Hand-over note: visit to the state grain reserve's bagging stores

The reserve is tendering for floor-mounted palletizing robot arms. Each arm lifts layers of filled sacks from a conveyor onto pallets all round it, replacing a hoist and two men. We expect to build 150 arms a year for this and similar tenders.

What they need:
- 210 kg on the tool flange, gripper included and centred under it, at 3200 mm from the waist axis.
- The load stays level in every pose. The arm serves the full circle.
- At least 100°/s at the waist, 120°/s for each arm movement and 270°/s for turning the tool. Places repeat within ±0.5 mm.
- Parked height under 2900 mm, because of a gallery. Arm mass under 2200 kg, for the store's crane.
- The feet stand on an existing plinth, 850 mm square, with M24 anchors.
- The gripper has an ISO 9409-1-125-6-M10 face and needs air at 6 bar.
- 380 V three-phase supply, flour dust and hosed floors nearby (IP54), 0 to 45 °C. Our controller stands in its own cabinet.
- If the power fails, the arm holds its full load in any pose. If the control fails, the waist and both arm movements end against something solid.

The tender is scored on price and on ten years of spares. Bearings and seals must therefore be catalogue sizes sold by several makers. To win we need a factory cost below 34,000 euros without the controller.

We are a machine shop that assembles its own robots. Our boring head stops at 100 mm diameter, and special tooling has to pay for itself within one year's 150 arms.

## Design

**What 210 kg at 3.2 m asks**

The load weighs 2.06 kN. At full reach it tips the waist with 6.6 kN m, and the arm's own weight roughly doubles that. About the waist, the load's inertia is 210 × 3.2² = 2150 kg m², and the arm adds about 1600. These figures size the drives.

**Keeping the sacks level**

A motor at the wrist could level the tool. It would hold 2.06 kN × 0.245 m = 505 N m all day. A drive of the tool axis's size gives only 488 N m and already weighs about 27 kg, so one that suffices adds more than 0.37 kN m to the forearm's load and costs another reducer and servo. Two parallelograms do the job with no drive. The rear rod (1270 mm) copies the turret's attitude to a bell crank at the elbow, and the upper rod (1430 mm) copies it to the wrist. That leaves four driven axes.

**Dividing the reach**

The shoulder stands 280 mm forward and 890 mm up. The lower arm is 1270 mm, the forearm 1430 mm, and the flange hangs 245 mm ahead of the wrist pivot. Parked upright, the top of the wrist's horn is at 890 + 1270 + 349 + 68 = 2577 mm. A 1600 mm lower arm would stand 2907 mm high and foul the gallery, so the forearm is the longer link.

**Where the forearm's motor goes**

At the elbow, its motor and reducer would put about 86 kg on the lower arm, or 1.05 kN m more at the shoulder at 80° forward. Instead it sits on the shoulder line, opposite the lower arm's motor, and turns a crank. A drive link carries the motion to the forearm's tail, 470 mm behind the elbow. The price is a large link force: at full reach the link's lever shrinks to 470 × sin 165° = 122 mm, and the pull is about 34 kN. Each link pin therefore goes right through its fork. Half the pull, acting 45 mm from the middle of the cheek's seat, bends the 60 mm pin with about 36 MPa.

**Carrying the weight without a bigger reducer**

At 80° forward the payload asks 2.58 kN m of the shoulder and the arm about 3.96. The sum, 6.54, is just over the motor's rated 48 N m × 159 × 0.85 = 6.49 kN m. A gas cylinder pulls the lower arm upright from either side. In that pose it gives 12.2 kN × 0.341 m = 4.16 kN m and leaves 2.4.

A coil spring with the same force, 10 to 12.5 kN over 420 mm, has a rate of 6 N/mm. It would need about 1700 mm of preload travel, more than the arm's length.

On the forearm, an iron counterweight on the crank offsets forearm and wrist. The payload asks 2.06 × 1.43 = 2.95 kN m with the forearm level. A 6 kN gas cylinder at a 228 mm lever returns 1.37, so 1.58 is left against a rated 4.73 kN m.

**Speed against torque**

At 120°/s the shoulder motors turn at 3180 rpm, above the 1500 rpm up to which they give rated torque. There 7.5 kW gives 3.0 kN m at the lower arm, and 5.5 kW gives 2.2 kN m at the forearm. Both exceed the balanced loads; the unbalanced shoulder load would not be covered. The waist's peak of 9.8 kN m accelerates about 3750 kg m² at 2.6 rad/s², reaching 70°/s in 0.5 s; beyond that its motor passes 1500 rpm and the torque falls. The tool axis gives 9.8 × 58.6 × 0.85 = 488 N m.

Cycloidal reducers suit the ±0.5 mm. The motors are 400 V types, to suit the 380 V supply.

**A full circle with cables through the middle**

Eight cables and an air hose rise through the waist, so its reducer is hollow and its motor stands aside. A pinion straight on the centre gear would put the motor 166.5 mm from the axis, in the crank's path. An idler moves it to 286.5 mm. The lines pass up a 100 mm bore and twist between two rubber grommets. At the wrist, a second hollow reducer lets the hose down to a rotary union on the tool flange. The tool axis has only the controller's limit, and without the union an overrun could wring the hose off and drop the load. The union is screwed in before the flange is fitted, and the sleeve's 34 mm bore leads the hose into its socket.

A fixed waist stop would cost part of the circle. A dog under the turret pushes a slider instead, which moves 50 mm either way along a shaft and meets a polyurethane ring at 182°. Polyurethane buffers end the lower arm's and the forearm's travel, and also the angle between the two.

**Iron up to the elbow, aluminium beyond**

The 2200 kg limit allows ductile iron for base, turret, lower arm, crank, drive link, rear rod and bell crank. Forearm, upper rod and wrist body are A356 aluminium, because iron with the same walls would weigh 2.6 times as much where it loads the waist and shoulder drives most.

All are sand cast, the hollow ones with cores. Welded boxes need no patterns, but each takes hours of fitting, welding and stress relief. A 9000 euro pattern set costs 60 euros a piece over 150 arms, so the cost aim decides for castings. The process asks for draft, cored bosses and core openings; the arm and forearm have 13 mm walls, thickened to 15 mm at the forearm's root.

Pins are turned from tempered 42CrMo4 and ground. Gears are hobbed and case hardened, and covers are laser cut.

**Pivots for our boring head and their spares list**

Opposed taper roller bearings come in three catalogue sizes: 32016 at the elbow, 32012 at wrist, link and bell crank, and 32008 on the rods. The last two have 95 and 68 mm cups, within the boring head. Wider seats are milled, measured and corrected.

In aluminium the cups get 0.06 mm interference instead of 0.035. From 20 to 45 °C a 95 mm seat loosens by 95 × 11e-6 × 25 = 0.026 mm. But the seat's R7 starts at 0.038 mm and a cup may be 0.018 mm small, so the loosest pair would come free; this fit has to be worked out again before release. Shims set the preload, and lip seals keep flour out.

**Building and servicing**

The waist's reducer, gears and sleeve are fitted to the turret, which is bolted to the base from below. Then come the near reducer, lower arm and its motor, whose brake holds the arm; then the crank with its reducer and motor, forearm, link, rods and wrist. The balancers are hung uncharged with the arm upright, then charged. Waist motor, counterweight, connector box and covers follow, and cables are threaded before their plugs are fitted. Pins slide into their bearings, so a pivot opens without pressing through rollers.

**Check against the brief**

The model does not yet have two changes required below: it still has the waist stop that is too weak, and the bearing fit in aluminium that may come free in the heat.

- Payload: met for holding, with 2.4 of 6.49 kN m at the shoulder, and 2.95 of 4.73 at the forearm even without its cylinder. Loads in motion are to be tested.
- Reach: met. At the controller's limits it is 280 + 1270 sin 80° + 1430 + 245 = 3206 mm. A 1420 mm forearm would miss by 4 mm.
- Level load: met by equal parallelograms. Full circle: met, ±180°.
- Speeds: 120, 140, 140 and 305°/s by motor speed; the reducers' permitted output speeds are to be confirmed with their maker, and loaded cycles to be tested, also at 380 V.
- Repeatability: to be tested.
- Parked height: met, 2577 of 2900 mm. Mass: met, an estimated 1950 of 2200 kg.
- Plinth: met for the feet, about 717 × 730 mm on 850 mm square, with eight M24 anchors; where the plinth's anchors stand must be asked of the reserve. The connector box reaches 523 mm behind the waist axis and overhangs the plinth's edge. Anchor loads in a hard stop are to be worked out with the new waist stop, then tested.
- Gripper face: met, with six M10 on 125 mm, an 80 mm bore and a 10 mm dowel hole. Air: a 10 mm hose for 6 bar ends in the rotary union. Its M16 × 1.5 thread goes right through the tool flange, which leaves 8 mm below for the gripper's fitting; connection and flow to be tested.
- IP54: to be tested. 0 to 45 °C: missed for the loosest bearing cups in aluminium, which need a tighter fit; the rest is to be tested.
- Power failure: met. The shoulder brake holds 72 × 159 = 11.4 kN m against 6.54, even with the gas lost, and the forearm's equal brake faces about 2.95.
- Solid ends: provided on all three movements, but missed at the waist, whose stop is too weak at full speed; the others are not yet shown to be strong enough. At 140°/s the payload alone brings 0.5 × 210 × 1.27² × 2.44² = 1.0 kJ to the lower arm's 20 mm buffers, and 1.3 kJ to the forearm's; buffer stroke and the strength of the lugs must be calculated, then tested. An overrun at full waist speed carries about 8 kJ; a buffer is replaced after a hard hit. From 180° to 182° the waist brake takes only 72 × 126.8 × 0.035 = 320 J, which leaves the 20 mm ring about 7.7 kJ / 0.02 m = 385 kN. Before release, the waist's stop must be redesigned to take the 8 kJ without the brakes: its braking stroke, the strength of dog, slider and bracket, and the load on the anchors have to be worked out.
- Bearings and seals: met for the separate bearings and most lip seals, with several makers of the 48 × 68 × 8 mm seal to be confirmed; missed for the main bearings inside the four reducers, the seals inside the two gas cylinders, and the bearings and seals inside the rotary union, which come from the makers of those units. Before the tender we must ask the reserve whether it accepts whole units as spares, and their makers and the motors' whether they will supply them for ten years.
- Cost: not costed; the sum against 34,000 euros is due before the tender, as is proof that each pattern set saves its price within 150 arms. Castings, one motor frame for three axes and shared bearing sizes serve it.

Weak spots still open: the shoulder cylinder pulls beside the arm and brings the reducer's bearings to an estimated 12 of 15 kN m, to which the loads of motion have yet to be added. The waist pinion hangs 157 mm below its motor's flange; the motor's permitted shaft load at that distance must still be checked, and if it is exceeded, the pinion needs a bearing of its own.

design.py (build123d, millimetres) builds the pieces and their assembly, and ends with product, the parts list, where each made piece names the folder of its shop programs. Its other words: bodies: what moves as one, the first standing still; joins: how the copies of a body hold; joints: a tree, each at 0 in the pose drawn; stops: copies that meet at the end of a range; loops: pins that close a linkage; couples: gears, screws, belts and cables; followers: pushed along until they touch; cables: drawn only; order: each copy with the way it comes from, and how far; show: about six seconds of the product at work; stands: false if it is held, hung or bolted down; mounted: what a wall, door or bench holds; pushed: stays until it is moved on; yearly: how many are made in a year; spec: the ratings, loads, sizes and flows of such a product; drives: what moves each axis; tools: tool points with their payload; unit: two parts of one bought reducer or screw; tolerances: datums, sizes and fits that matter, by piece. Part 1 of 4:

FILE: design.py
"""Four-axis palletizing robot, 210 kg, 3200 mm reach."""

import math
from collections import defaultdict, namedtuple
from functools import cache

from build123d import *


def polar(radius, angle):
    return radius * math.cos(math.radians(angle)), radius * math.sin(math.radians(angle))


def bolt_circle(diameter, count, start=0.0):
    return [polar(diameter / 2, start + 360 * k / count) for k in range(count)]


def grid(us, vs):
    return [(u, v) for u in us for v in vs]


# ---------------------------------------------------------------- linkage
NEAR, FAR = -1, 1  # the robot's right and left side
SHOULDER_X, SHOULDER_Z = 280, 890
ARM, FOREARM = 1270, 1430
FLANGE_X, FLANGE_Z = 245, -305  # from the wrist pivot
CRANK = polar(470, 175)  # crank and forearm tail
EAR = polar(333, 152.5)  # rear levelling rod, from shoulder and elbow
HORN = polar(560, 38.5)  # upper levelling rod, from elbow and wrist
LEVER_ANGLE, LEVER_R = -82, 46
LEVER = polar(258, LEVER_ANGLE)  # the balancer's pin on the crank
TRUNNION_X, TRUNNION_Z = -342, 874
SHOULDER = Vector(SHOULDER_X, 0, SHOULDER_Z)
ELBOW = SHOULDER + Vector(0, 0, ARM)
WRIST = ELBOW + Vector(FOREARM, 0, 0)

# ---------------------------------------------------------------- ranges and stops
WAIST_RANGE, ARM_RANGE, CRANK_RANGE, ELBOW_RANGE = (-180, 180), (-80, 44), (-115, 15.5), (-55, 80)  # the elbow's is axis 3 less axis 2
CRANK_STOPS, ELBOW_STOPS = ((low - 1, high + 1) for low, high in (CRANK_RANGE, ELBOW_RANGE))  # where the buffers are met
ARM_STOPS = (ARM_RANGE[0] - 2, ARM_RANGE[1] + 1)
BUFFER, LARGE_BUFFER = (40, 20, 10), (60, 20, 10)  # diameter, height, stud
ANVIL_AT, ANVIL_Y = (-68, 206), -172  # the lower arm's face for its rear buffer
TOOTH_R, LEVER_FLANK_R = 207, 215  # where the crank's tooth and lever meet their buffers
NECK_Z, TAIL_BUFFERS, NOSE_BUFFERS = {-1: 1090, 1: 1105}, grid((0,), (-26, 26)), grid((0,), (-66, 66))  # where the forearm's buffers meet the lower arm's back and front
# The waist has more than a full turn between its stops: a dog under the turret pushes a slider along a shaft, against a polyurethane ring
DOG, DOG_R, DOG_SEAT, DOG_GAP = (30, 50), 268, 36, 3
STOP_Y, STOP_Z, STOP_SHAFT, STOP_TRAVEL, STOP_RING, RING_BORE, SLIDER = 282, 240, 30, 50, (56, 20), 29, (50, 60, 72)
STOP_LUG, STOP_WEB, STOP_FOOT, STOP_FOOT_Y, STOP_PAD_Z = 32, 18, 22, (286, 362), 136
STOP_HALF = SLIDER[0] / 2 + STOP_TRAVEL + STOP_RING[1] + STOP_LUG
STOP_BOLTS, DOWEL_Y, DOWEL = grid((-114, -76, -38, 38, 76, 114), (348,)), 302, (16, 32)

# ---------------------------------------------------------------- pivots
Pivot = namedtuple("Pivot", "bore outside width seat seal flange thick screw circle screws shim")  # the shim is wider than the seat, so the lip seal shuts it in
LARGE = Pivot(80, 125, 29, 95, 12, 150, 12, 10, 122, 6, 100)  # taper roller bearing 32016
MEDIUM = Pivot(60, 95, 23, 70, 10, 104, 10, 8, 87, 4, 75)  # 32012
SMALL = Pivot(40, 68, 19, 48, 8, 84, 10, 8, 67, 4, 50)  # 32008
FORK_CHEEK, FORK_GAP, SHIM, WEB = 52, 6, 1, 12
CAP_THICK, CAP_SPIGOT, CAP_ROOM = 7, 6, 4
PRESS, TIGHT, SLIP, WIDE_SLIP = 0.08, 0.035, 0.04, 0.18  # on the diameter: caps, outer rings (P7), pins, the pilots of reducers
LIGHT_TIGHT, SNUG = 0.06, 0.015  # a bearing cup in aluminium (R7); a small ball bearing's outer ring (N6)
STANDING = 0.014  # the play in an inner ring whose load stands still, or that slides to take its preload (g6)
LEAD_IN = 1  # the chamfer of seats and shafts
ELBOW_R, TAIL_R, WRIST_R, HORN_R = 87, 61, 77, 68  # bosses and their caps
ARM_EYE = (-110, 110)  # faces across the arm
LINK_EYE = (-85, 35)
FOREARM_EYE = (-114, 114)
ROD_EYE = (180, 246)
ROD_FRONT_EYE = (186, 252)
ROD_GAP, ROD_SUPPORT, ROD_SHOULDER = 8, 67, 5
BELL_HUB = (190, 300)

# ---------------------------------------------------------------- drives
Motor = namedtuple("Motor", "square length flat plate spigot circle screw shaft reach key plug")
WAIST_MOTOR = Motor(195, 362, 52, 18, 180, 215, 12, 35, 79, (10, 8, 50), 25)  # IEC flange FF215
ARM_MOTOR = {NEAR: WAIST_MOTOR, FAR: WAIST_MOTOR._replace(length=307)}
WRIST_MOTOR = Motor(130, 266, 30, 12, 110, 145, 8, 22, 52, (6, 6, 32), 22)
MOTOR_PILOT, MOTOR_COLLAR = 4, 8
# Waist: hollow cycloidal reducer; its carrier stands on the base and its case turns with the turret.
BASE_TOP, BASE_RECESS, BASE_CEILING = 195, 5, 150
WAIST_CASE_D, WAIST_FLANGE_D, WAIST_CARRIER_D = 438, 494, 340
WAIST_FLANGE_Z, TURRET_Z, TURRET_FLOOR = 235, 286, 335
WAIST_CASE_BOLTS, WAIST_CARRIER_BOLTS = bolt_circle(466, 18, 10), bolt_circle(280, 12, 15)
WAIST_RATIO = 33.14
WAIST_MODULE, WAIST_TEETH = 3, (88, 40, 23)  # centre gear, idler, pinion
WAIST_GEAR_Z, WAIST_FACE = 394, 30
WAIST_IDLER_R = WAIST_MODULE * (WAIST_TEETH[0] + WAIST_TEETH[1]) / 2
WAIST_MOTOR_R = WAIST_IDLER_R + WAIST_MODULE * (WAIST_TEETH[1] + WAIST_TEETH[2]) / 2
WAIST_MOTOR_ANGLE, WAIST_MOTOR_Z = 259, 566
HOUSING_TOP, HOUSING_NECK, HOUSING_FOOT, HOUSING_PILOT = 450, 495, 14, 310
HOUSING_CIRCLE = 376
HOUSING_BOLTS = bolt_circle(HOUSING_CIRCLE, 8, 22.5)[1:-1]
HOUSING_FLOOR, IDLER_REST, IDLER_SEAT = 376, 393, 426
IDLER_HEAD, IDLER_TIP = 32, (20, 10)  # the idler's pin
IDLER_BEARING = (25, 52, 20.6)  # 3205
# Shoulder: two solid cycloidal reducers. Depths are taken from the cheek's outer face, inward.
CHEEK_FACE = {NEAR: -290, FAR: 380}
CHEEK_THICK, MOTOR_FLANGE_THICK, MOTOR_FLANGE_D, MOTOR_FLANGE_PARTING = 85, 35, 404, 9
Reducer = namedtuple("Reducer", "case flange room seat spigot carrier depth grip ring case_bolts carrier_bolts")
FLANGE_ANGLES = (336, 24, 132, 192, 240, 276)  # these places in the near bolt ring hold the motor flange
REDUCERS = {NEAR: Reducer(350, 395, 400, 35, 334, 300, 163, 135, 282.5, [polar(187, a) for a in range(0, 360, 12) if a not in FLANGE_ANGLES], bolt_circle(250, 18, 10)),
            FAR: Reducer(284, 325, 330, 55, 284, 240, 126, 105, 227.5, bolt_circle(305, 16, 11.25), bolt_circle(196, 12, 15))}
CASE_FLANGE, CASE_SPIGOT, CARRIER_RECESS, RIM_BACK, HUB_CAP = 35, 7, 6, 2, (160, 15)
FLANGE_BOLTS = {NEAR: [polar(187, a) for a in FLANGE_ANGLES], FAR: bolt_circle(372, 8, 22.5)}
ARM_RATIO = 159
HUB_FACE = {side: CHEEK_FACE[side] - side * (REDUCERS[side].depth - CARRIER_RECESS) for side in (NEAR, FAR)}
HUB_R, HUB_END, CRANK_DISC = 170, 106, (112, 172)
SUPPORT = (120, 180, 28)  # ball bearing 6024 between lower arm and crank
SUPPORT_PILOT, SUPPORT_BOLTS = 56, bolt_circle(88, 6)
GREASE_PORTS = [(-108, 30), (-108, -30), (-30, -108)]  # in a motor flange: in, out and vent
# Wrist: hollow cycloidal reducer under a spur stage. Heights are taken from the wrist pivot.
WRIST_MODULE, WRIST_TEETH, WRIST_RATIO = 2, (90, 50), 32.54
WRIST_MOTOR_Y = -WRIST_MODULE * sum(WRIST_TEETH) / 2
WRIST_TOP, WRIST_GEAR_Z, WRIST_FACE, WRIST_SEAT = -98, -152, 20, -206
WRIST_PILOT_D, WRIST_CASE_D, WRIST_CASE_END, WRIST_OUTPUT = 190, 228, -264, -283
WRIST_CASE_BOLTS = bolt_circle(208, 8, 22.5)
TOOL_D, TOOL_BOLTS = 160, bolt_circle(100, 12, 15)
SWIVEL = (16, 10, 36)  # the hose's rotary union: its thread, the thread's length, and its height over the tool flange
# Centre gears and cable sleeves: the bearing between them (bore, outside, width), the sleeve's wall, the gear's screws.
Centre = namedtuple("Centre", "bearing wall length screw bolts flange")
WAIST_CENTRE = Centre((110, 140, 16), 5, 276, 8, bolt_circle(170, 6), 190)  # 61822
WRIST_CENTRE = Centre((40, 68, 15), 3, 172, 6, bolt_circle(86, 6), 100)  # 6008
SLEEVE_STEP = 3  # a sleeve's press seat is so much larger than its tube
# Gas balancer of axis 3.
BALANCER_Y, BALANCER_R, BALANCER_ENDS = 250, 148, (-252, 292)
BALANCER_EYE, BALL_BORE, BALL_EYE = 36, 30, 22  # the eyes of both balancers have a spherical plain bearing GE30
TRUNNION_R, TRUNNION_D, TRUNNION_BOLT_X = 80, 50, 58
EAR_PLATES = {NEAR: (50, 95), FAR: (405, 450)}
# Gas balancer of axis 2. It stands behind the lower arm, and pulls a pin on the arm toward a pin on the far cheek; both from the shoulder
PULL_Y, PULL_FOOT, PULL_HEAD = 290, (0, 350), (50, 1000)
PULL_R, PULL_ENDS, PULL_ROD = 45, (55, 565), (25, 580)
HEAD_PAD, HEAD_FLANGE, HEAD_SPIGOT, HEAD_BOLTS = (81, 111), (120, 18), (56, 10), bolt_circle(96, 6)
# Counterweight, from the shoulder.
WEIGHT_SEAT_X, WEIGHT_LEDGE_Z, WEIGHT_Y = -576, -217, (-397, -95)
WEIGHT_BOLTS = grid((-345, -150), (-138, -104))  # y, z
# Connector box.
BOX_X, BOX_HALF, BOX_Z, BOX_WALL = (-523, -399), 135, (11, 312), 8
BOX_BOLTS = (grid((-80, 80), (171,)), grid((-36, 36), (21,)))  # upper and lower: y, z
PANEL_X, PANEL_Z, PANEL_SIZE = -488, 205, (216, 160)
PANEL_BOLTS = grid((-100, 0, 100), (-72, 72))
SOCKET_Y, SOCKET_BOLTS, UNION_Y = (-56, 4), grid((-16, 16), (-51.5, 51.5)), 62  # bulkhead housings of size 16B
LID_AT, LID_SIZE, LID_BOLTS = (-462, 72), (122, 122), grid((-52, 52), (-52, 52))
BOARD_AT, BOARD_WALL_Y, BOARD_SIZE, BOARD_BOLTS = (-462, 67.5), -100, (84, 70), grid((-37, 37), (-30, 30))
CELL_X, CELL_Y, CELL_PEGS = -26, (-17, 3), ((2.75, 6), (49.23, -6))  # two AA holders on the board
COVER_AT, COVER_SIZE, COVER_BOLTS, COVER_Y = (174, 88), (152, 133, 35), grid((-58, 58), (-49, 49)), -153
SHEET, GASKET, GASKET_FREE = 4, 1.6, 2  # a gasket is squeezed by a fifth
# The harness. Each cable has its diameter, its place in the duct (y, z) and its place in the waist sleeve
Lane = namedtuple("Lane", "d y z at")
POWER_D, WRIST_POWER_D, ENCODER_D, HOSE_D, BUNDLE_R = 14, 11, 9, 10, 33
LOW_LANE, HIGH_LANE, DUCT_HALF, DUCT_Z, GROMMET_X, GROMMET = 84, 104, 88, (30, 158), -258, 12
SLOTS = [*bolt_circle(2 * BUNDLE_R, 8, 22.5), (0, 0)]
LANES = {motor: [Lane(d, y + shift, z, SLOTS[slot]) for d, y, slot in zip((power, ENCODER_D), SOCKET_Y, slots)] for motor, power, shift, z, slots in (
    ("waist", POWER_D, -9, HIGH_LANE, (5, 8)), (NEAR, POWER_D, 9, LOW_LANE, (7, 1)), (FAR, POWER_D, -9, LOW_LANE, (6, 0)), ("wrist", WRIST_POWER_D, 9, HIGH_LANE, (4, 3)))}
HOSE_LANE = Lane(HOSE_D, UNION_Y, HIGH_LANE, SLOTS[2])
BRANCH = [(WRIST_POWER_D, -13), (ENCODER_D, 0), (HOSE_D, 13)]  # the wrist's cables lie side by side: diameter, y
PORT_D, PORT_GRIP, PORT_LANES, INLET_D, WINDOW = 34, 70, (-7, 8), 44, (90, 60, 28)  # the cables' ways through cheeks, hub and arms
EARTH_INSIDE, EARTH_BOX, EARTH_BASE = (-421, 70, 255), (-440, 120), (-382, 120)
DRAFT = 1.5

# ================================================================ modelling helpers
EYE = "eye"
ALONG = {"x": lambda u, v, w: Vector(w, u, v), "y": lambda u, v, w: Vector(u, w, v), "z": lambda u, v, w: Vector(u, v, w)}


def outline(corners, level=0.0, axis="z"):
    """A face across an axis. Corners run counterclockwise: (u, v), (u, v, fillet), or (u, v, radius, EYE) for a circle that the outline wraps."""
    count, spot = len(corners), [Vector(c[0], c[1]) for c in corners]
    wrap = [c[2] if len(c) > 3 else 0 for c in corners]
    lines = []
    for k in range(count):
        n = (k + 1) % count
        step = spot[n] - spot[k]
        out = step.normalized().rotate(Axis.Z, -math.degrees(math.acos((wrap[k] - wrap[n]) / step.length)))
        lines.append([spot[k] + out * wrap[k], spot[n] + out * wrap[n]])
    ways, lengths, middles = [(b - a).normalized() for a, b in lines], [(b - a).length for a, b in lines], {}
    for k, corner in enumerate(corners):
        turn = math.atan2(ways[k - 1].cross(ways[k]).Z, ways[k - 1].dot(ways[k]))
        if wrap[k]:
            middles[k] = spot[k] + (lines[k - 1][1] - spot[k]).rotate(Axis.Z, math.degrees(turn) % 360 / 2)
        elif len(corner) > 2:
            back = min(corner[2] * math.tan(abs(turn) / 2), 0.49 * lengths[k - 1], 0.49 * lengths[k])
            lines[k - 1][1], lines[k][0] = spot[k] - ways[k - 1] * back, spot[k] + ways[k] * back
            middles[k] = spot[k] + (ways[k] - ways[k - 1]).normalized() * back * math.tan(abs(turn) / 4)
    edges, place = [], lambda p: ALONG[axis](p.X, p.Y, level)
    for k in range(count):
        if k in middles:
            edges.append(Edge.make_three_point_arc(place(lines[k - 1][1]), place(middles[k]), place(lines[k][0])))
        edges.append(Edge.make_line(place(lines[k][0]), place(lines[k][1])))
    return Face(Wire(edges))


def oblong(u0, u1, v0, v1, radius=0):
    return [(u, v, radius) if radius else (u, v) for u, v in ((u0, v0), (u1, v0), (u1, v1), (u0, v1))]


def slab(corners, low, high, edge=0, axis="y", parting=None):
    """An outline extruded from low to high, with rounded edges (one radius, or one for each end), and drafted both ways from a parting."""
    way, sort = ALONG[axis](0, 0, 1), {"x": Axis.X, "y": Axis.Y, "z": Axis.Z}[axis]
    with BuildPart() as part:
        if parting is None:
            extrude(outline(corners, low, axis), high - low, dir=way)
        for end in (low, high) if parting is not None else ():
            if end != parting:
                face, out = outline(corners, parting, axis), way * math.copysign(1, end - parting)
                extrude(face if face.normal_at().dot(out) > 0 else -face, abs(end - parting), taper=DRAFT)
        for end, radius in zip((0, -1), edge if isinstance(edge, tuple) else (edge, edge)):
            if radius:
                fillet(part.faces().filter_by(sort).sort_by(sort)[end].edges(), radius)
    return part.part


def beam(rows, axis, wall=0):
    """A loft through rounded sections (place along the axis, u0, u1, v0, v1, corner radius); with a wall, the room inside it."""
    sections = [outline(oblong(u0 + wall, u1 - wall, v0 + wall, v1 - wall, max(r - wall, 5)), w, axis) for w, u0, u1, v0, v1, r in rows]
    return Solid.make_loft([s.outer_wire() for s in sections], ruled=True)


def turned(profile):
    """A solid of revolution about z, from corners (radius, z) or (radius, z, fillet)."""
    return Solid.revolve(outline(profile, 0, "y"), 360, Axis.Z)


def facing(point, way):
    """The plane through a point that looks along a direction."""
    way = Vector(way)
    return Plane(Vector(point), x_dir=(0, 1, 0) if abs(way.X) > 0.99 else way.cross(Vector(0, -1, 0)) if 0.01 < abs(way.X) else (1, 0, 0), z_dir=way)


def side_plane(centre, y, side):
    return facing((centre[0], y, centre[1]), (0, side, 0))


def level(z, way=1, centre=(0, 0)):
    return facing((*centre, z), (0, 0, way))


def rod(plane, diameter, start, end):
    return Solid.make_cylinder(diameter / 2, end - start, plane.offset(start))


def boss(centre, radius, low, high, edge=0, parting=None):
    """A round boss across the arm, with rounded edges, drafted from a parting."""
    ends = [(radius - (abs(y - parting) * math.tan(math.radians(DRAFT)) if parting is not None else 0), y, edge)[: 3 if edge else 2] for y in (low, high)]
    middle = [(radius, parting)] if parting is not None and low < parting < high else []
    return turned([(0, low), ends[0], *middle, ends[1], (0, high)]).moved(side_plane(centre, 0, FAR).location)


def block(x0, x1, y0, y1, z0, z1):
    return Solid.make_box(x1 - x0, y1 - y0, z1 - z0, Plane((x0, y0, z0)))


# Machined features. Each lies on a plane that looks out of the metal.
Spot = namedtuple("Spot", "on d inner", defaults=[0])  # a round face, and the opening in it
Pad = namedtuple("Pad", "on w h")  # an oblong face
Seat = namedtuple("Seat", "on d depth inner fit lead", defaults=[0, True, True])  # a bore, and the opening in its floor; one that fits has a lead-in
Holes = namedtuple("Holes", "on at d depth kind sink", defaults=["drill", None])  # drill, spot (flat-bottomed), bore, tap, port (fine thread), ream or clamp; sink: a counterbore
PITCH = {3: 0.5, 4: 0.7, 5: 0.8, 6: 1, 8: 1.25, 10: 1.5, 12: 1.75, 16: 2, 20: 2.5}
TAP_DRILL = {3: 2.5, 4: 3.3, 5: 4.2, 6: 5, 8: 6.8, 10: 8.5, 12: 10.2, 16: 14, 20: 17.5}
CLEAR = {3: 3.4, 4: 4.5, 5: 5.5, 6: 6.6, 8: 9, 10: 11, 12: 13.5, 16: 17.5, 20: 22}
PORT_PITCH = {8: 1, 16: 1.5}
RUN_OUT, POINT = 3, 0.3  # pitches drilled past a thread; the drill's point, in diameters
TOOLING = 9  # holes that hold a casting on the machine's table


def drilled(cut):
    """Diameter and full depth of the drill that makes a hole."""
    if cut.kind == "port":
        return cut.d - PORT_PITCH[cut.d], cut.depth + RUN_OUT * PORT_PITCH[cut.d]
    if cut.kind == "tap":
        return TAP_DRILL[cut.d], cut.depth + RUN_OUT * PITCH[cut.d]
    return (cut.d - (0.2 if cut.d < 13 else 0.5), cut.depth + 2) if cut.kind == "ream" else (cut.d, cut.depth)


def cutters(cuts):
    """What the machining takes out of a piece."""
    for cut in cuts:
        if isinstance(cut, Seat):
            r, lead = cut.d / 2, LEAD_IN * (cut.fit and cut.lead)
            mouth = [(r, -lead), (r + lead, 0)] if lead else [(r, 0)]
            yield turned([(0, -cut.depth), (r, -cut.depth), *mouth, (0, 0)]).moved(cut.on.location)
        elif isinstance(cut, Holes):
            d, depth = drilled(cut)
            profile = [(0, -depth - POINT * d * (cut.kind not in ("spot", "bore"))), (d / 2, -depth)] + ([(d / 2, -cut.depth), (cut.d / 2, -cut.depth)] if d != cut.d else [])
            profile += [(cut.d / 2, -cut.sink[1]), (cut.sink[0] / 2, -cut.sink[1]), (cut.sink[0] / 2, 0)] if cut.sink else [(cut.d / 2, 0)]
            hole = turned([*profile, (0, 0)])
            yield from (hole.moved(cut.on.location * Pos(u, v)) for u, v in cut.at)


def machined(blank, cuts):
    with BuildPart() as part:
        add(blank)
        for cut in cuts:
            if tools := list(cutters([cut])):
                add(tools, mode=Mode.SUBTRACT)
    return part.part


def sunk(pivot):
    """Depth of the counterbore that takes a pin's flange and its screw heads."""
    return pivot.thick + pivot.screw


def pin_bolts(pivot):
    return bolt_circle(pivot.circle, pivot.screws, 180 / pivot.screws)


def pin_cuts(pivot, plane, radius, thick):
    """A cheek that carries a flanged pin under a cap."""
    floor = plane.offset(-sunk(pivot))
    return [Spot(plane, 2 * radius, pivot.flange + CAP_ROOM), Seat(plane, pivot.flange + CAP_ROOM, sunk(pivot), pivot.seat),
            Seat(floor, pivot.seat, thick - sunk(pivot) + 1, pivot.seat), Holes(floor, pin_bolts(pivot), pivot.screw, 1.5 * pivot.screw + 6, "tap")]


def fork_face(eye, side):
    return eye[side > 0] + side * (FORK_GAP + FORK_CHEEK)


def fork_cuts(pivot, centre, eye, radius):
    return [cut for side in (NEAR, FAR) for cut in pin_cuts(pivot, side_plane(centre, fork_face(eye, side), side), radius, FORK_CHEEK)]


def link_fork_cuts():
    """The drive link's pin goes through its fork: the flange is screwed to the near cheek, and a bush slides in the far one."""
    *cuts, _far_threads = fork_cuts(MEDIUM, CRANK, LINK_EYE, TAIL_R)
    return cuts


def bearing_depth(pivot):
    return pivot.seal + SHIM + pivot.width


def passage(pivot):
    """The cored way between an eye's two bearing seats."""
    return pivot.outside - 14


def eye_cuts(pivot, centre, eye, radius, depths=None, tight=TIGHT):
    """An eye with a bearing seat from each side."""
    cuts = []
    for side, y, depth in zip((NEAR, FAR), eye, depths or [bearing_depth(pivot)] * 2):
        plane = side_plane(centre, y, side)
        cuts += [Spot(plane, 2 * radius, pivot.outside), Seat(plane, pivot.outside - tight, depth, passage(pivot))]
    return cuts


def eye_rooms(pivot, centre, eye):
    """An eye is cored from both sides; the web between has a hole, which passes grease and holds the casting on the machine."""
    middle = sum(eye) / 2
    return [boss(centre, passage(pivot) / 2, *sorted((middle + s * WEB / 2, eye[s > 0] + s * 5))) for s in (NEAR, FAR)]


def web_hole(centre, eye):
    return Holes(side_plane(centre, sum(eye) / 2 - WEB / 2, NEAR), [(0, 0)], TOOLING, WEB + 1, "clamp")


def rod_eye_cuts(centre, eye, radius, open_side, tight=TIGHT):
    """A rod's eye: the pin comes in through the seal on the open side, and a sealing cap closes the other."""
    first = bearing_depth(SMALL)
    return eye_cuts(SMALL, centre, eye, radius, (first, eye[1] - eye[0] - first - ROD_SHOULDER)[::-open_side], tight)


def motor_bolts(motor):
    return bolt_circle(motor.circle, 4, 45)


def hub_cuts(side, radius):
    """Where a shoulder reducer's carrier is piloted and bolted, and where a cap keeps its grease out of the hollow link."""
    plane, unit, opening = side_plane((0, 0), HUB_FACE[side], side), REDUCERS[side], HUB_CAP[0] - 10
    floor = plane.offset(-CARRIER_RECESS)
    return [Spot(plane, 2 * radius, unit.carrier), Seat(plane, unit.carrier, CARRIER_RECESS, opening), Seat(floor, HUB_CAP[0], HUB_CAP[1] + 1, opening), Holes(floor, unit.carrier_bolts, 16, 28, "tap")]


def buffer_pad(point, looks, swing, y=0):
    """The seat of a buffer that a link's face meets once the link has swung so far about the origin. The face has a point, and an angle that it looks along."""
    return Rot(0, -swing, 0) * Pos(point[0], y, point[1]) * Rot(0, -90 - looks, 0) * Pos(0, 0, -BUFFER[1])


def on_pad(pad, along, out=0):
    point = pad.from_local_coords((along, 0, out))
    return point.X, point.Z


def lever_flank(radius):
    """A point of the flat front of the crank's lever."""
    point = Vector(radius, LEVER_R).rotate(Axis.Z, LEVER_ANGLE)
    return point.X, point.Y


def cable_window(plane):
    w, h, r = WINDOW
    return slab(oblong(-w / 2, w / 2, -h / 2, h / 2, r), -25, 12, 0, "z").moved(plane.location)

# ================================================================ castings
FOOT_HALF, FOOT_THICK, FOOT_RELIEF, DRUM_R, DRUM_TOP, DUCT_TOP = (355, 365), 40, 5, 277, 176, 184
DUCT_X = BOX_X[1] + GASKET
ANCHORS = [(sx * a, sy * b) for sx, sy in grid((-1, 1), (-1, 1)) for a, b in ((255, 290), (290, 255))]
FOOT_PADS = [(sx * 272, sy * 295, 166, 140) for sx, sy in grid((-1, 1), (-1, 1))] + [(0, sy * 345, 300, 40) for sy in (-1, 1)]
BASE_CUTS = [
    Holes(level(BASE_TOP), bolt_circle(418, 4, 45), TOOLING, BASE_TOP - BASE_CEILING, "clamp"),
    *[Pad(level(0, -1, (x, y)), w, h) for x, y, w, h in FOOT_PADS],
    Spot(level(BASE_CEILING, -1), 320, 220),
    Spot(level(BASE_TOP), 390, WAIST_CARRIER_D),
    Seat(level(BASE_TOP), WAIST_CARRIER_D, BASE_RECESS, 220),
    Holes(level(BASE_TOP - BASE_RECESS), WAIST_CARRIER_BOLTS, CLEAR[16], BASE_TOP - BASE_CEILING),
    Holes(level(FOOT_THICK), ANCHORS, 25, FOOT_THICK + 1, sink=(38, 2)),  # M24 anchors
    Holes(level(FOOT_THICK), grid((-312, 312), (-327, 327)), 20, FOOT_THICK + 1),
    Pad(facing((DUCT_X, 0, 97), (-1, 0, 0)), 2 * BOX_HALF, 174),
    Holes(facing((DUCT_X, 0, 0), (-1, 0, 0)), [(y, -z) for row in BOX_BOLTS for y, z in row], 8, 20, "tap"),
    Holes(side_plane(EARTH_BASE, BOX_HALF, FAR), [(0, 0)], 6, 12, "tap"),
    Pad(level(STOP_PAD_Z, 1, (0, sum(STOP_FOOT_Y) / 2)), 2 * STOP_HALF, STOP_FOOT_Y[1] - STOP_FOOT_Y[0]),
    Holes(level(STOP_PAD_Z), STOP_BOLTS, 12, 26, "tap"),
    Holes(level(STOP_PAD_Z), [(0, DOWEL_Y)], DOWEL[0], 24, "ream"),
]


@cache
def base_casting():
    x, y = FOOT_HALF
    edge = [(x, -y, 28), (x, -225, 20), (318, -185, 20), (318, -125, 20), (362, -85, 15)]
    with BuildPart() as base:
        add(slab(edge + [(u, -v, r) for u, v, r in edge[::-1]] + [(-x, y, 28), (-x, -y, 28)], FOOT_RELIEF, FOOT_THICK, (0, 3), "z"))
        for u, v, w, h in FOOT_PADS:
            add(slab(oblong(u - w / 2, u + w / 2, v - h / 2, v + h / 2, 28 if u else 0), 0, FOOT_RELIEF, 0, "z"))
        add(turned([(0, 20), (DRUM_R, 20), (DRUM_R, DRUM_TOP, 6), (245, DRUM_TOP + 8, 4), (245, BASE_TOP - 3, 3), (195, BASE_TOP - 3), (195, BASE_TOP), (0, BASE_TOP)]))
        add(slab(oblong(-BOX_HALF, BOX_HALF, 10, DUCT_TOP, 6), DUCT_X, -200, 0, "x"))
        for s in (-1, 1):
            # side blocks, each with a framed panel on its flanks
            add(slab([(150 * s, y * s, 4), (-150 * s, y * s, 4), (-203 * s, 185 * s), (203 * s, 185 * s)], 20, 132, (0, 3), "z"))
            for flank in (-1, 1):
                panel = Plane((flank * 171, s * 294, 84), x_dir=(flank * 53, -s * 180, 0), z_dir=(flank * 180, s * 53, 0))
                add(slab(oblong(-58, 58, -36, 36, 5), -6, 10, 0, "z").moved(panel.location), mode=Mode.SUBTRACT)
            add(slab([(230, 30), (315, 30), (230, 120)], s * 125 - 7, s * 125 + 7))
            add(slab([(s * 125, 30), (s * 235, 30), (s * 125, 145)][::s], -347, -333, 0, "x"))
        add(slab(oblong(-STOP_HALF, STOP_HALF, *STOP_FOOT_Y, 4), 125, STOP_PAD_Z, 0, "z"))  # the seat of the waist's stop
        add(turned([(0, -1), (DRUM_R - 22, -1), (DRUM_R - 22, BASE_CEILING + 8, 20), (166, BASE_CEILING + 8), (160, BASE_CEILING), (110, BASE_CEILING), (110, 200), (0, 200)]), mode=Mode.SUBTRACT)
        add(slab(oblong(-DUCT_HALF, DUCT_HALF, *DUCT_Z, 20), BOX_X[1] - 1, -200, 0, "x"), mode=Mode.SUBTRACT)
        # the blocks and the duct's walls are cored from below
        for s in (-1, 1):
            add(slab([(136 * s, 323 * s, 12), (-136 * s, 323 * s, 12), (-170 * s, 200 * s, 12), (170 * s, 200 * s, 12)], -1, 114, (0, 10), "z") - rod(level(0), 2 * DRUM_R - 4, -5, 200), mode=Mode.SUBTRACT)
            add(slab(oblong(-368, -270, s * 111 - 9, s * 111 + 9, 7), -1, 165, (0, 5), "z"), mode=Mode.SUBTRACT)
    return base.part


def make_base():
    return machined(base_casting(), BASE_CUTS)


# The stop bracket lies as it does on the base; the slider's origin is on the shaft
SHAFT_ENDS = [facing((s * STOP_HALF, STOP_Y, STOP_Z), (s, 0, 0)) for s in (-1, 1)]
BRACKET_CUTS = [
    Pad(level(STOP_PAD_Z, -1, (0, sum(STOP_FOOT_Y) / 2)), 2 * STOP_HALF, STOP_FOOT_Y[1] - STOP_FOOT_Y[0]),
    Holes(level(STOP_PAD_Z, -1), [(x, -y) for x, y in STOP_BOLTS], CLEAR[12], STOP_FOOT + 1),
    Holes(level(STOP_PAD_Z, -1), [(0, -DOWEL_Y)], DOWEL[0], STOP_FOOT + 2, "ream"),
    Holes(level(STOP_PAD_Z + STOP_FOOT), STOP_BOLTS, 21, 2, "spot"),
    *[cut for end in SHAFT_ENDS for cut in (Spot(end, STOP_RING[0], STOP_SHAFT), Seat(end, STOP_SHAFT + 0.2, STOP_LUG + 1, STOP_SHAFT + 0.2))],
]
SLIDER_TOP = TURRET_Z - DOG_GAP - STOP_Z
SLIDER_CUTS = [Seat(facing((SLIDER[0] / 2, 0, 0), (1, 0, 0)), STOP_SHAFT, SLIDER[0] + 1, STOP_SHAFT)]


@cache
def stop_bracket_casting():
    r, inner, foot, web = STOP_RING[0] / 2, STOP_FOOT_Y[0] + 2, STOP_PAD_Z + STOP_FOOT, STOP_Y + SLIDER[1] / 2 + 2
    lug = [(inner, foot - 2), (web + STOP_WEB, foot - 2), (web + STOP_WEB, STOP_Z + r, 6), (STOP_Y, STOP_Z, r, EYE), (inner, foot + 28, 30)]
    with BuildPart() as bracket:
        add(slab(oblong(-STOP_HALF, STOP_HALF, *STOP_FOOT_Y), STOP_PAD_Z, foot, 0, "z"))
        # the web ties the lugs, and keeps the slider upright
        add(slab([(web, foot - 2), *lug[1:3], (web, STOP_Z + r)], -STOP_HALF + 1, STOP_HALF - 1, 0, "x"))
        for s in (-1, 1):
            add(slab(lug, *sorted((s * STOP_HALF, s * (STOP_HALF - STOP_LUG))), 0, "x"))
    return bracket.part


def make_stop_bracket():
    return machined(stop_bracket_casting(), BRACKET_CUTS)


def make_stop_slider():
    length, width, height = SLIDER
    return machined(block(-length / 2, length / 2, -width / 2, width / 2, SLIDER_TOP - height, SLIDER_TOP), SLIDER_CUTS)


BOX_CUTS = [
    Pad(facing((BOX_X[1], 0, 97), (1, 0, 0)), 2 * BOX_HALF, 172),
    Pad(facing((PANEL_X, 0, PANEL_Z), (-1, 0, 0)), PANEL_SIZE[0] + 2, PANEL_SIZE[1] + 2),
    Pad(side_plane(LID_AT, -BOX_HALF, NEAR), LID_SIZE[0] + 6, LID_SIZE[1] + 2),
    Holes(facing((BOX_X[1], 0, 0), (1, 0, 0)), BOX_BOLTS[0], CLEAR[8], BOX_WALL + 1),
    Holes(facing((BOX_X[1], 0, 0), (1, 0, 0)), BOX_BOLTS[1], CLEAR[8], 63),
    Holes(facing((BOX_X[0], 0, 0), (-1, 0, 0)), [(y, -z) for y, z in BOX_BOLTS[1]], CLEAR[8], 63, sink=(15, 9)),
    Holes(facing((PANEL_X, 0, PANEL_Z), (-1, 0, 0)), PANEL_BOLTS, 5, BOX_WALL + 2, "tap"),
    Holes(side_plane(LID_AT, -BOX_HALF, NEAR), LID_BOLTS, 4, BOX_WALL + 2, "tap"),
    Holes(side_plane(BOARD_AT, BOARD_WALL_Y, NEAR), BOARD_BOLTS, 3, BOX_WALL + 2, "tap"),
    *[Holes(plane, [(0, 0)], 6, 12, "tap") for plane in (facing(EARTH_INSIDE, (-1, 0, 0)), side_plane(EARTH_BOX, BOX_HALF, FAR))],
]


@cache
def connector_box_casting():
    (x0, x1), (z0, z1), y, w = BOX_X, BOX_Z, BOX_HALF, BOX_WALL
    with BuildPart() as box:
        add(slab(oblong(-y, y, z0, z1, 3), x0, x1, 0, "x"))
        add(slab(oblong(-y + w, y - w, z0 + w, z1 - w, 5), x0 + w, x1 - w, 0, "x"), mode=Mode.SUBTRACT)
        # the panel lies back in a well, which shields its plugs
        add(slab(oblong(-y + 2, y - 2, PANEL_Z - 94, z1 - 2), x0 + 2, PANEL_X + w, 0, "x"))
        add(slab(oblong(-y + w, y - w, PANEL_Z - 86, z1 - w, 8), x0 - 1, PANEL_X, 0, "x"), mode=Mode.SUBTRACT)
        add(slab(oblong(-90, 90, PANEL_Z - 62, PANEL_Z + 62, 8), x0, x1 - 40, 0, "x"), mode=Mode.SUBTRACT)
        add(slab(oblong(-85, 85, 48, 150, 20), x1 - 20, x1 + 1, 0, "x"), mode=Mode.SUBTRACT)
        add(slab(oblong(LID_AT[0] - 44, LID_AT[0] + 44, LID_AT[1] - 45, LID_AT[1] + 36, 8), -y - 1, -y + 20), mode=Mode.SUBTRACT)
        add([rod(side_plane((LID_AT[0] + u, LID_AT[1] + v), -y, NEAR), 13, -20, -2) for u, v in LID_BOLTS])
        for v, z in BOX_BOLTS[1]:
            add(slab(oblong(v - 11, v + 11, z0 + 2, z + 11, 5), x0 + 2, x1 - 2, 0, "x"))
        add(block(x0 + 2, x1 - 2, BOARD_WALL_Y, BOARD_WALL_Y + w, z0 + 2, 106))  # behind the battery board
        add([rod(facing(EARTH_INSIDE, (-1, 0, 0)), 16, EARTH_INSIDE[0] - x1 + 2, 0), rod(side_plane(EARTH_BOX, y, FAR), 16, -22, -2)])
        # two lugs and a step on the roof
        for s in (-1, 1):
            add(slab([(-490, z1 - 2), (-422, z1 - 2), (-422, 352, 3), (-490, 352, 3)], s * 108 - 12, s * 108 + 12, 2))
        add(slab(oblong(-470, x1 - 4, z1 - 2, 328, 3), -97, 97))
        add(slab(oblong(-462, x1 - 12, z1 - 10, 320, 3), -89, 89), mode=Mode.SUBTRACT)
    return box.part


def make_connector_box():
    return machined(connector_box_casting(), BOX_CUTS)


SHOULDER_AT = (SHOULDER_X, SHOULDER_Z)
ANCHOR_AT = (SHOULDER_X + EAR[0], SHOULDER_Z + EAR[1])
TRUNNION_PAD_Z, TURRET_R, TURRET_WALL, TURRET_BACK, BOWL_R, ANCHOR_D = TRUNNION_Z - TRUNNION_R, 365, 20, 88, 312, 56
ANCHOR = SMALL._replace(seat=ANCHOR_D, flange=90, circle=74)
TAB_Y = {NEAR: (-287, -255), FAR: (305, 339)}
GAUGE_BOLTS = [(340, 1176), (340, 1163), (354, 1176)]  # for the gauge that sets the axis's zero, a service tool
BOWL = [(360, -312, 312, -312, 312, 305), (462, -312, 312, -312, 312, 305), (540, -320, 344, -375, 360, 245), (660, -320, 396, -375, 400, 100)]
CABLE_PORTS = {NEAR: (268, 655), FAR: (165, 562)}
CHIN_RIBS = (-140, -85)
ARM_FRONT = 137
CHIN = (Pos(SHOULDER) * Rot(0, -ARM_STOPS[0], 0) * Pos(ARM_FRONT + BUFFER[1], 0, 186))
CHIN_PAD, BUFFERS = Plane(CHIN * Rot(0, -90, 0)), grid((0,), (-118, -74, -30))
# The large buffers: behind the lower arm, and under the crank's tooth and before its lever
TOOTH_ANGLE = -CRANK_STOPS[0]
BACK_PAD = Plane(Pos(SHOULDER) * buffer_pad(ANVIL_AT, 180, ARM_STOPS[1], ANVIL_Y))
TOOTH_PAD = Plane(Pos(SHOULDER) * buffer_pad(polar(TOOTH_R, TOOTH_ANGLE), TOOTH_ANGLE - 90, CRANK_STOPS[0], sum(CRANK_DISC) / 2))
LEVER_PAD = Plane(Pos(SHOULDER) * buffer_pad(lever_flank(LEVER_FLANK_R), LEVER_ANGLE + 90, CRANK_STOPS[1], sum(CRANK_DISC) / 2))
FOOT_AT, HEAD_AT = ((SHOULDER_X + x, SHOULDER_Z + z) for x, z in (PULL_FOOT, PULL_HEAD))
DOG_PLANE, FOOT_BOSS_R = level(TURRET_Z, -1, (0, -DOG_R)), 48


def cheek_cuts(side):
    """The far motor flange bears on its cheek; the near one, on its larger reducer's flange."""
    plane, unit = side_plane(SHOULDER_AT, CHEEK_FACE[side], side), REDUCERS[side]
    land, rest = plane.offset(-unit.seat), CHEEK_THICK - unit.seat
    if side == NEAR:
        face = [Seat(plane.offset(-RIM_BACK), unit.room, unit.seat - RIM_BACK, unit.case, lead=False), Holes(land, FLANGE_BOLTS[side], CLEAR[8], rest + 1)]
    else:
        face = [Spot(plane, MOTOR_FLANGE_D, unit.room), Seat(plane, unit.room, unit.seat, unit.case), Holes(plane, FLANGE_BOLTS[side], 8, 18, "tap")]
    return [*face, Seat(land, unit.case, rest + 1, unit.case), Holes(land, unit.case_bolts, 12, 28 if side == NEAR else rest + 4, "tap")]


TURRET_CUTS = [
    Holes(level(TURRET_Z, -1), bolt_circle(536, 8, 90)[:-1], TOOLING, TURRET_FLOOR - TURRET_Z + 1, "clamp"),
    *[Holes(side_plane((0, 0), y, NEAR), [(317, 1168)], 11, 36) for y, _ in TAB_Y.values()],
    *[Holes(side_plane((0, 0), y, NEAR), grid((-470, -390, -310), (722, 752)), TOOLING, 46, "clamp") for y, _ in EAR_PLATES.values()],
    Spot(level(TURRET_Z, -1), WAIST_FLANGE_D + 4, WAIST_CASE_D),
    Seat(level(TURRET_Z, -1), WAIST_CASE_D, TURRET_FLOOR - TURRET_Z + 1, WAIST_CASE_D),
    Holes(level(TURRET_Z, -1), WAIST_CASE_BOLTS, 12, 26, "tap"),
    *cheek_cuts(NEAR), *cheek_cuts(FAR),
    Spot(anchor := side_plane(ANCHOR_AT, EAR_PLATES[FAR][1], FAR), ANCHOR.flange + 14, ANCHOR_D),
    Seat(anchor, ANCHOR_D, 46, ANCHOR_D),
    Holes(anchor, pin_bolts(ANCHOR), 8, 18, "tap"),
    *[cut for y0, y1 in EAR_PLATES.values() for pad in [level(TRUNNION_PAD_Z, 1, (TRUNNION_X, (y0 + y1) / 2))]
      for cut in (Pad(pad, 2 * TRUNNION_R, y1 - y0), Holes(pad, grid((-TRUNNION_BOLT_X, TRUNNION_BOLT_X), (0,)), 12, 28, "tap"))],
    *[Holes(side_plane((0, 0), TAB_Y[s][s > 0], s), [(u, -s * v) for u, v in GAUGE_BOLTS], 4, 8, "tap") for s in (NEAR, FAR)],
    Holes(CHIN_PAD, BUFFERS, BUFFER[2], 14, "tap"),
    *[Holes(pad, [(0, 0)], LARGE_BUFFER[2], 14, "tap") for pad in (BACK_PAD, TOOTH_PAD, LEVER_PAD)],
    Seat(DOG_PLANE, DOG[0] - TIGHT, DOG_SEAT),
    Spot(foot := side_plane(FOOT_AT, CHEEK_FACE[FAR], FAR), 2 * FOOT_BOSS_R, SMALL.seat),
    Seat(foot, SMALL.seat, CHEEK_FACE[FAR] - TAB_Y[FAR][1] + 1, SMALL.seat),
    Holes(foot, pin_bolts(SMALL), 8, 18, "tap"),
]

@cache
def turret_casting():
    near, far, wall, back = CHEEK_FACE[NEAR], CHEEK_FACE[FAR], TURRET_WALL, TURRET_BACK
    side, (ear0, ear1), (plate0, plate1) = near - MOTOR_FLANGE_THICK, EAR_PLATES[NEAR], EAR_PLATES[FAR]
    rim, land = near + RIM_BACK, near + REDUCERS[NEAR].seat
    with BuildPart() as near_wall:
        add(slab([(back, 655), (380, 655), (*SHOULDER_AT, 198, EYE), (back, 800, 4)], side, near + CHEEK_THICK - 2))
        add(boss(SHOULDER_AT, MOTOR_FLANGE_D / 2 + 1, side - 1, rim), mode=Mode.SUBTRACT)
        add([block(0, SHOULDER_X, side - 1, rim, 812, 1200), block(SHOULDER_X, 600, side - 1, rim, 745, 1200)], mode=Mode.SUBTRACT)
    with BuildPart() as pocket:
        add(slab([(103, 520, 30), (208, 526, 60), (338, 668, 24), (222, 679, 150), (103, 757, 30)], side - 1, near + CHEEK_THICK - wall, (0, 14)))
        add(rod(level(0), 2 * BOWL_R - 16, 400, 800), mode=Mode.SUBTRACT)
    with BuildPart() as turret:
        # the bowl, which flares from the round foot to the cheeks
        add(beam(BOWL, "z"))
        add(slab(oblong(260, 345, 140, far - 10, 12), 552, 598, 0, "z"))  # a ledge under the far cheek's front corner
        add(slab([(300, 390), (475, 556), (300, 556)], -11, 11).rotate(Axis.Z, 46))  # the ledge's knee
        add(block(-400, 600, side, far, 300, 700), mode=Mode.INTERSECT)
        between = slab([(-400, near + CHEEK_THICK), (600, near + CHEEK_THICK), (600, far - CHEEK_THICK), (back - 5, far - CHEEK_THICK), (back - 5, 400), (-400, 400)], 300, 700, 0, "z")
        add(beam([(359, *BOWL[0][1:]), *BOWL[1:-1], (661, *BOWL[-1][1:])], "z", wall + 2) & between, mode=Mode.SUBTRACT)
        add(block(-400, back, -400, ear0, 436, 700), mode=Mode.SUBTRACT)
        add(block(-400, back, 0, 500, 596, 700), mode=Mode.SUBTRACT)
        add(block(-150, back, -400, -200, 300, 700), mode=Mode.SUBTRACT)
        add(near_wall.part)
        # the cheeks
        bevel = turned([(206, 2), (270, -52), (270, 2)]).moved(side_plane(SHOULDER_AT, near, NEAR).location) & slab([(300, 600), (560, 600), (560, 820), (300, 696)], -400, 0)
        add((boss(SHOULDER_AT, 254, rim, near + CHEEK_THICK, 5) & block(back, 600, -400, 0, 600, 1200)) - bevel)
        add(boss(SHOULDER_AT, MOTOR_FLANGE_D / 2, land, near + CHEEK_THICK))
        add(block(0, 120, side, land, SHOULDER_Z - 76, SHOULDER_Z + 76) - boss(SHOULDER_AT, 195, -400, 0), mode=Mode.SUBTRACT)
        add(slab([(back, 590, 10), (350, 590, 10), (*SHOULDER_AT, 215, EYE)], far - CHEEK_THICK, far, 8))
        add(slab([(262, 1128), (392, 1100), (366, 1134, 16), (366, 1188, 3), (296, 1188, 3), (296, 1143, 16)], *TAB_Y[NEAR], 2))
        add(slab([(270, 1090), (385, 1065), (366, 1100, 16), (366, 1188, 3), (296, 1188, 3), (296, 1112, 16)], *TAB_Y[FAR], 2))
        fin, inner = [(100, 902), (100, 1062), (30, 1072, 10), (30, 1000, 30), (70, 912, 20)], near + CHEEK_THICK
        add(slab(fin, inner - 5, inner + 7, 3))
        # a gusset roots the fin, and behind it a lug carries the lower arm's rear buffer
        add(slab(fin, inner - 40, inner - 1) & slab([(44, inner - 1), (92, inner - 35), (110, inner - 35), (110, inner - 1)], 800, 1200, 0, "z"))
        add(slab([(97, 908, 5), (*on_pad(BACK_PAD, 36), 3), (*on_pad(BACK_PAD, -36), 3), (36, 988, 5), (70, 916, 20)], inner, ANVIL_Y + LARGE_BUFFER[0] / 2))
        add(rod(BACK_PAD, LARGE_BUFFER[0] + 4, 0, 90), mode=Mode.SUBTRACT)
        add(slab([(FOOT_AT[0] + FOOT_BOSS_R, 1080), (*FOOT_AT, FOOT_BOSS_R, EYE), (190, 1070)], TAB_Y[FAR][1], far, (0, 3)))  # the horn of the arm's balancer
        hollow = turned([(210, -CHEEK_THICK - 1), (240, -CHEEK_THICK - 1), (240, -54, 12), (210, -54, 12)]).moved(side_plane(SHOULDER_AT, near, NEAR).location)
        add(hollow & slab([(back + 30, 930), SHOULDER_AT, (340, 680), (600, 680), (600, 1200), (back + 30, 1200)], -400, 0), mode=Mode.SUBTRACT)
        for s, centre, d, depth in ((NEAR, (358, 645), 30, 50), (NEAR, (305, 580), 36, 40), (NEAR, (124, 722), 32, 45), (FAR, (372, 708), 40, 52), (FAR, (104, 822), 32, 45), (FAR, (310, 580), 24, 45)):
            add(rod(side_plane(centre, CHEEK_FACE[s], s), d, -CHEEK_THICK - 1, depth - CHEEK_THICK), mode=Mode.SUBTRACT)  # cores in the heavy corners
        # the chin, which stops the lower arm
        add(slab([(372, 630, 5), (462, 686, 200), (521, 780, 14), (515, 802, 6), (470, 770, 5), (425, 706, 150), (366, 672, 5)], near + 40, near + CHEEK_THICK + 2, 4))
        pad = [(p.X, p.Z) for p in (CHIN_PAD.from_local_coords((u, 0, 0)) for u in (21, -24))]
        add(slab([(372, 632, 5), (449, 674, 200), *pad, (425, 706, 150), (366, 670, 5)], near + CHEEK_THICK - 10, 30))
        # the ears of the balancer and of the rear levelling rod
        ear = [(-285, 400, 5), (-285, 740, 40), (-258, 770, 5), (-258, TRUNNION_PAD_Z), (-500, TRUNNION_PAD_Z), (-500, 590, 120), (-385, 480, 120), (-348, 362, 5), (-300, 362, 5)]
        add(slab(ear, ear0, ear1))
        add(slab([(-400, 574, 10), (80, 574, 10), (60, 860, 200), (*ANCHOR_AT, 48, EYE), (-112, 900, 60), (-200, TRUNNION_PAD_Z), (-500, TRUNNION_PAD_Z), (-500, 680, 60)], plate0, plate1))
        add(slab([(-400, ear0 + 10), (back + 10, ear0 + 10), (back + 10, plate1 - 5), (-400, plate1 - 5)], 576, 598, 0, "z"))
        add(slab([(62, 590), (back + 4, 590), (back + 4, 740), (70, 800), (52, 800)], far - 30, plate0 + 5) - boss(SHOULDER_AT, MOTOR_FLANGE_D / 2 + 4, far, 500))
        for x, y in ((-215, 215), (-80, 290), (60, 295)):  # ribs under the shelf
            add(slab([(y, 400), (y + 14, 400), (plate1 - 10, 580), (y, 580)], x - 9, x + 9, 0, "x"))
        add(slab(oblong(295, 352, -38, 38, 10), 350, 402, 5, "z").rotate(Axis.Z, 207))
        add(rod(level(0), 2 * (BOWL_R - wall), 340, 680), mode=Mode.SUBTRACT)
        add(turned([(WAIST_CASE_D / 2 - 5, TURRET_Z), (TURRET_R, TURRET_Z, 3), (TURRET_R, 323, 3), (322, 323, 3), (322, 365, 3), (290, 365, 3), (290, TURRET_FLOOR, 8), (WAIST_CASE_D / 2 - 5, TURRET_FLOOR)]))
        add(slab([(-300, TURRET_FLOOR - 2), (-266, TURRET_FLOOR - 2), (-266, 368, 60), (-284, 440), (-300, 440)], ear0, ear1))  # the near ear's root
        add(slab([(-288, TURRET_FLOOR - 2), (-222, TURRET_FLOOR - 2), (-240, 450), (-240, 682), (-288, 682)], back, back + 26, 0, "x"))  # a rib inside the near wall's free edge
        for y in CHIN_RIBS:  # they take the stop's load down to the foot
            in_wall = math.sqrt((BOWL_R - wall / 2) ** 2 - y ** 2)
            add(slab([(226, TURRET_FLOOR - 2), (in_wall, TURRET_FLOOR - 2), (in_wall, 462), (330, 540), (376, 640), (425, 704), (318, 668, 20), (226, 480, 200)], y - 11, y + 11))
        # pockets, the way of the crank's lever, and cable ports
        add(pocket.part, mode=Mode.SUBTRACT)
        add(slab([(-330, 480, 16), (-330, 700, 16), (-470, 700, 16), (-470, 612, 40)], ear0 - 1, ear1 - 16, (0, 8)), mode=Mode.SUBTRACT)
        add(slab([(108, 520, 20), (215, 520, 30), (365, 668, 16), (222, 686, 150), (98, 790, 14)], far - CHEEK_THICK + wall, far + 1, (14, 0)), mode=Mode.SUBTRACT)
        add(boss(SHOULDER_AT, 318, CRANK_DISC[0] - 24, far - CHEEK_THICK - 1), mode=Mode.SUBTRACT)
        # one lug on the far cheek carries both buffers of the crank
        lug = [on_pad(LEVER_PAD, 32), on_pad(LEVER_PAD, -32), on_pad(LEVER_PAD, -32, -24), on_pad(TOOTH_PAD, 32, -24), on_pad(TOOTH_PAD, 32), on_pad(TOOTH_PAD, -32), on_pad(TOOTH_PAD, -32, -34)]
        add(slab([(*corner, 3) for corner in lug], CRANK_DISC[0], far - CHEEK_THICK + 10) - slab([(522, 150), (560, 150), (560, 310), (490, 310)], 600, 900, 0, "z"))
        for s, centre in [*CABLE_PORTS.items(), (FAR, (SHOULDER_X + LEVER[0], SHOULDER_Z + LEVER[1]))]:
            add(rod(side_plane(centre, CHEEK_FACE[s], s), PORT_D, -CHEEK_THICK - 5, 0), mode=Mode.SUBTRACT)
    return turret.part


def make_turret():
    return machined(turret_casting(), TURRET_CUTS)


# The gear housing lies with its motor along +x.
HOUSING_PORTS = grid((-70,), (-95, 95))  # grease in and out
HOUSING_CUTS = [
    Holes(level(TURRET_FLOOR + HOUSING_FOOT), HOUSING_BOLTS, CLEAR[8], HOUSING_FOOT + 1, "clamp"),
    Spot(level(TURRET_FLOOR, -1), 400, HOUSING_PILOT),
    Seat(level(TURRET_FLOOR, -1), HOUSING_PILOT, 8, HOUSING_PILOT - 20),
    Spot(neck := level(HOUSING_NECK), 136, WAIST_CENTRE.bearing[0]),
    Seat(neck, bore := WAIST_CENTRE.bearing[0] + SLEEVE_STEP, HOUSING_NECK - HOUSING_TOP + 13, bore),
    Holes(level(HOUSING_FLOOR, -1), [(WAIST_IDLER_R, 0)], IDLER_TIP[0], IDLER_SEAT - HOUSING_FLOOR + IDLER_TIP[1] + 1, "bore", (IDLER_HEAD, IDLER_SEAT - HOUSING_FLOOR)),
    Pad(plate := level(WAIST_MOTOR_Z, 1, (WAIST_MOTOR_R, 0)), 202, 202),
    Seat(plate, WAIST_MOTOR.spigot, MOTOR_PILOT + 1, 140),
    Holes(plate, motor_bolts(WAIST_MOTOR), WAIST_MOTOR.screw, 30, "tap"),
    Holes(level(HOUSING_TOP), HOUSING_PORTS, 8, 15, "port"),
]


@cache
def gear_housing_casting():
    floor, motor, idler, top = HOUSING_FLOOR, WAIST_MOTOR_R, WAIST_IDLER_R, WAIST_MOTOR_Z
    with BuildPart() as housing:
        add(turned([(0, TURRET_FLOOR), (200, TURRET_FLOOR), (200, TURRET_FLOOR + HOUSING_FOOT, 3), (165, TURRET_FLOOR + HOUSING_FOOT, 4), (165, floor), (173, floor, 3),
                    (173, HOUSING_TOP, 10), (68, HOUSING_TOP, 8), (68, HOUSING_NECK), (0, HOUSING_NECK)]))
        add(slab([(100, -90), (idler, 0, 78, EYE), (100, 90)], floor, HOUSING_TOP - 1, 6, "z"))
        add(turned([(0, floor - 1), (55, floor - 1, 4), (55, 508, 8), (84, 522, 14), (92, top - 20), (0, top - 20)]).moved(Pos(motor, 0)))
        add(slab(oblong(motor - 101, motor + 101, -101, 101, 16), top - 26, top, (3, 0), "z"))
        for x in (motor - 22, motor + 8):
            add(slab([(-54, 432), (54, 432), (97, 505), (97, top - 20), (-97, top - 20), (-97, 505)], x, x + 14, 0, "x"))
        # the gears' room
        add(turned([(0, TURRET_FLOOR - 1), (145, TURRET_FLOOR - 1), (145, TURRET_FLOOR + 14), (149, floor), (154, floor + 10), (154, HOUSING_TOP - 12, 8), (0, HOUSING_TOP - 12)]), mode=Mode.SUBTRACT)
        add(slab([(90, -72), (idler, 0, 68, EYE), (90, 72)], floor + 10, HOUSING_TOP - 12.5, 0, "z"), mode=Mode.SUBTRACT)
        add(turned([(0, floor + 7), (43, floor + 7, 4), (43, 516, 8), (70, 532, 8), (70, top + 1), (0, top + 1)]).moved(Pos(motor, 0)), mode=Mode.SUBTRACT)
        add([rod(level(0, 1, (idler, 0)), 30, IDLER_SEAT - 2, HOUSING_TOP - 5), rod(level(0, 1, (idler, 0)), 46, floor + 5, IDLER_REST - 3)])
        add(slab(oblong(idler - 24, idler + 40, -26, 26, 20), TURRET_FLOOR - 1, floor - 6, 0, "z"), mode=Mode.SUBTRACT)
    return housing.part


def make_gear_housing():
    return machined(gear_housing_casting(), HOUSING_CUTS)


def motor_flange_cuts(side):
    """The flange lies on z = 0 with the motor above it. The motor's threads are blind, as grease stands under them."""
    top, under, unit, motor = level(MOTOR_FLANGE_THICK), level(0, -1), REDUCERS[side], ARM_MOTOR[side]
    if side == NEAR:
        heads, threaded = ([(u, -v) for u, v in bolts] for bolts in (unit.case_bolts, FLANGE_BOLTS[side]))
        screws = [Holes(under, heads, 20, 13, "spot"), Holes(under, threaded, 8, 18, "tap")]
    else:
        screws = [Holes(top, FLANGE_BOLTS[side], CLEAR[8], MOTOR_FLANGE_THICK + 1, sink=(15, 9))]
    return [Holes(top, GREASE_PORTS, 8, 29, "port"), Spot(under, MOTOR_FLANGE_D, unit.spigot), Seat(under, unit.spigot, CASE_SPIGOT + 1, unit.spigot - 18), Pad(top, 198, 198),
            Seat(top, motor.spigot, MOTOR_PILOT + 1, 140), Holes(top, motor_bolts(motor), motor.screw, 15, "tap"), *screws]


@cache
def motor_flange_casting(side):
    r, top, recess = MOTOR_FLANGE_D / 2, MOTOR_FLANGE_THICK, REDUCERS[side].spigot / 2 - 9
    return turned([(70, MOTOR_FLANGE_PARTING), (recess - 1, MOTOR_FLANGE_PARTING), (recess, 0), (r - 0.3, 0), (r, MOTOR_FLANGE_PARTING), (r - 0.6, top, 2), (71, top)])


def make_shoulder_motor_flange():
    return machined(motor_flange_casting(NEAR), motor_flange_cuts(NEAR))


def make_forearm_motor_flange():
    return machined(motor_flange_casting(FAR), motor_flange_cuts(FAR))


# The lower arm's origin is the shoulder. Rows: z, x0, x1, y0, y1, corner radius.
ARM_ROWS = [(60, -135, 135, -164, 100, 24), (170, -70, 136, -164, 100, 24), (250, -41, 137, -164, 100, 24), (367, -36, 141, -164, 104, 24), (527, -35, 147, -132, 110, 24),
            (893, -35, 137, -116, 110, 24), (1030, -35, 136, -114, 110, 24), (1155, -36, 112, -106, 106, 20), (1240, -74, 92, -106, 106, 16)]
ARM_WALL, ARM_HEAD_R, ARM_WINDOWS, HUB_WALL = 13, 90, (454, 813), 48
INLET_WAY = Vector(*polar(1, -40)).rotate(Axis.X, 90)  # the harness enters where the crank never passes
ARM_INLET, ARM_EXIT = facing(INLET_WAY * (HUB_R - 2) + (0, 58, 0), INLET_WAY), facing((113, 0, 1145), Vector(1, 0, 0).rotate(Axis.Y, -12))
ARM_CUTS = [
    Holes(side_plane((0, 0), HUB_FACE[NEAR] + 30, NEAR), bolt_circle(110, 6), TOOLING, 19, "clamp"),
    web_hole((0, ARM), ARM_EYE),
    *hub_cuts(NEAR, 161),
    Spot(end := side_plane((0, 0), HUB_END, FAR), 216, SUPPORT[1]),
    Seat(end, SUPPORT[1] - TIGHT, SUPPORT[2], SUPPORT[1] - 20),
    *eye_cuts(LARGE, (0, ARM), ARM_EYE, ARM_HEAD_R - 6),
    Spot(seat := side_plane(PULL_HEAD, HEAD_PAD[1], FAR), HEAD_FLANGE[0] + 2, HEAD_SPIGOT[0]),
    Seat(seat, HEAD_SPIGOT[0], HEAD_PAD[1] - HEAD_PAD[0] + 1, HEAD_SPIGOT[0]),
    Holes(seat, HEAD_BOLTS, 12, HEAD_PAD[1] - HEAD_PAD[0] + 4, "tap"),
]


def arm_neck(side):
    """Where the forearm's buffers meet the arm's back (-1) or front, from the elbow, and the angle that this face looks along."""
    (x0, z0), (x1, z1) = ((row[1 + (side > 0)], row[0]) for row in ARM_ROWS[-3:-1])
    return (x0 + (x1 - x0) * (NECK_Z[side] - z0) / (z1 - z0), NECK_Z[side] - ARM), math.degrees(math.atan2(side * (x0 - x1), side * (z1 - z0)))
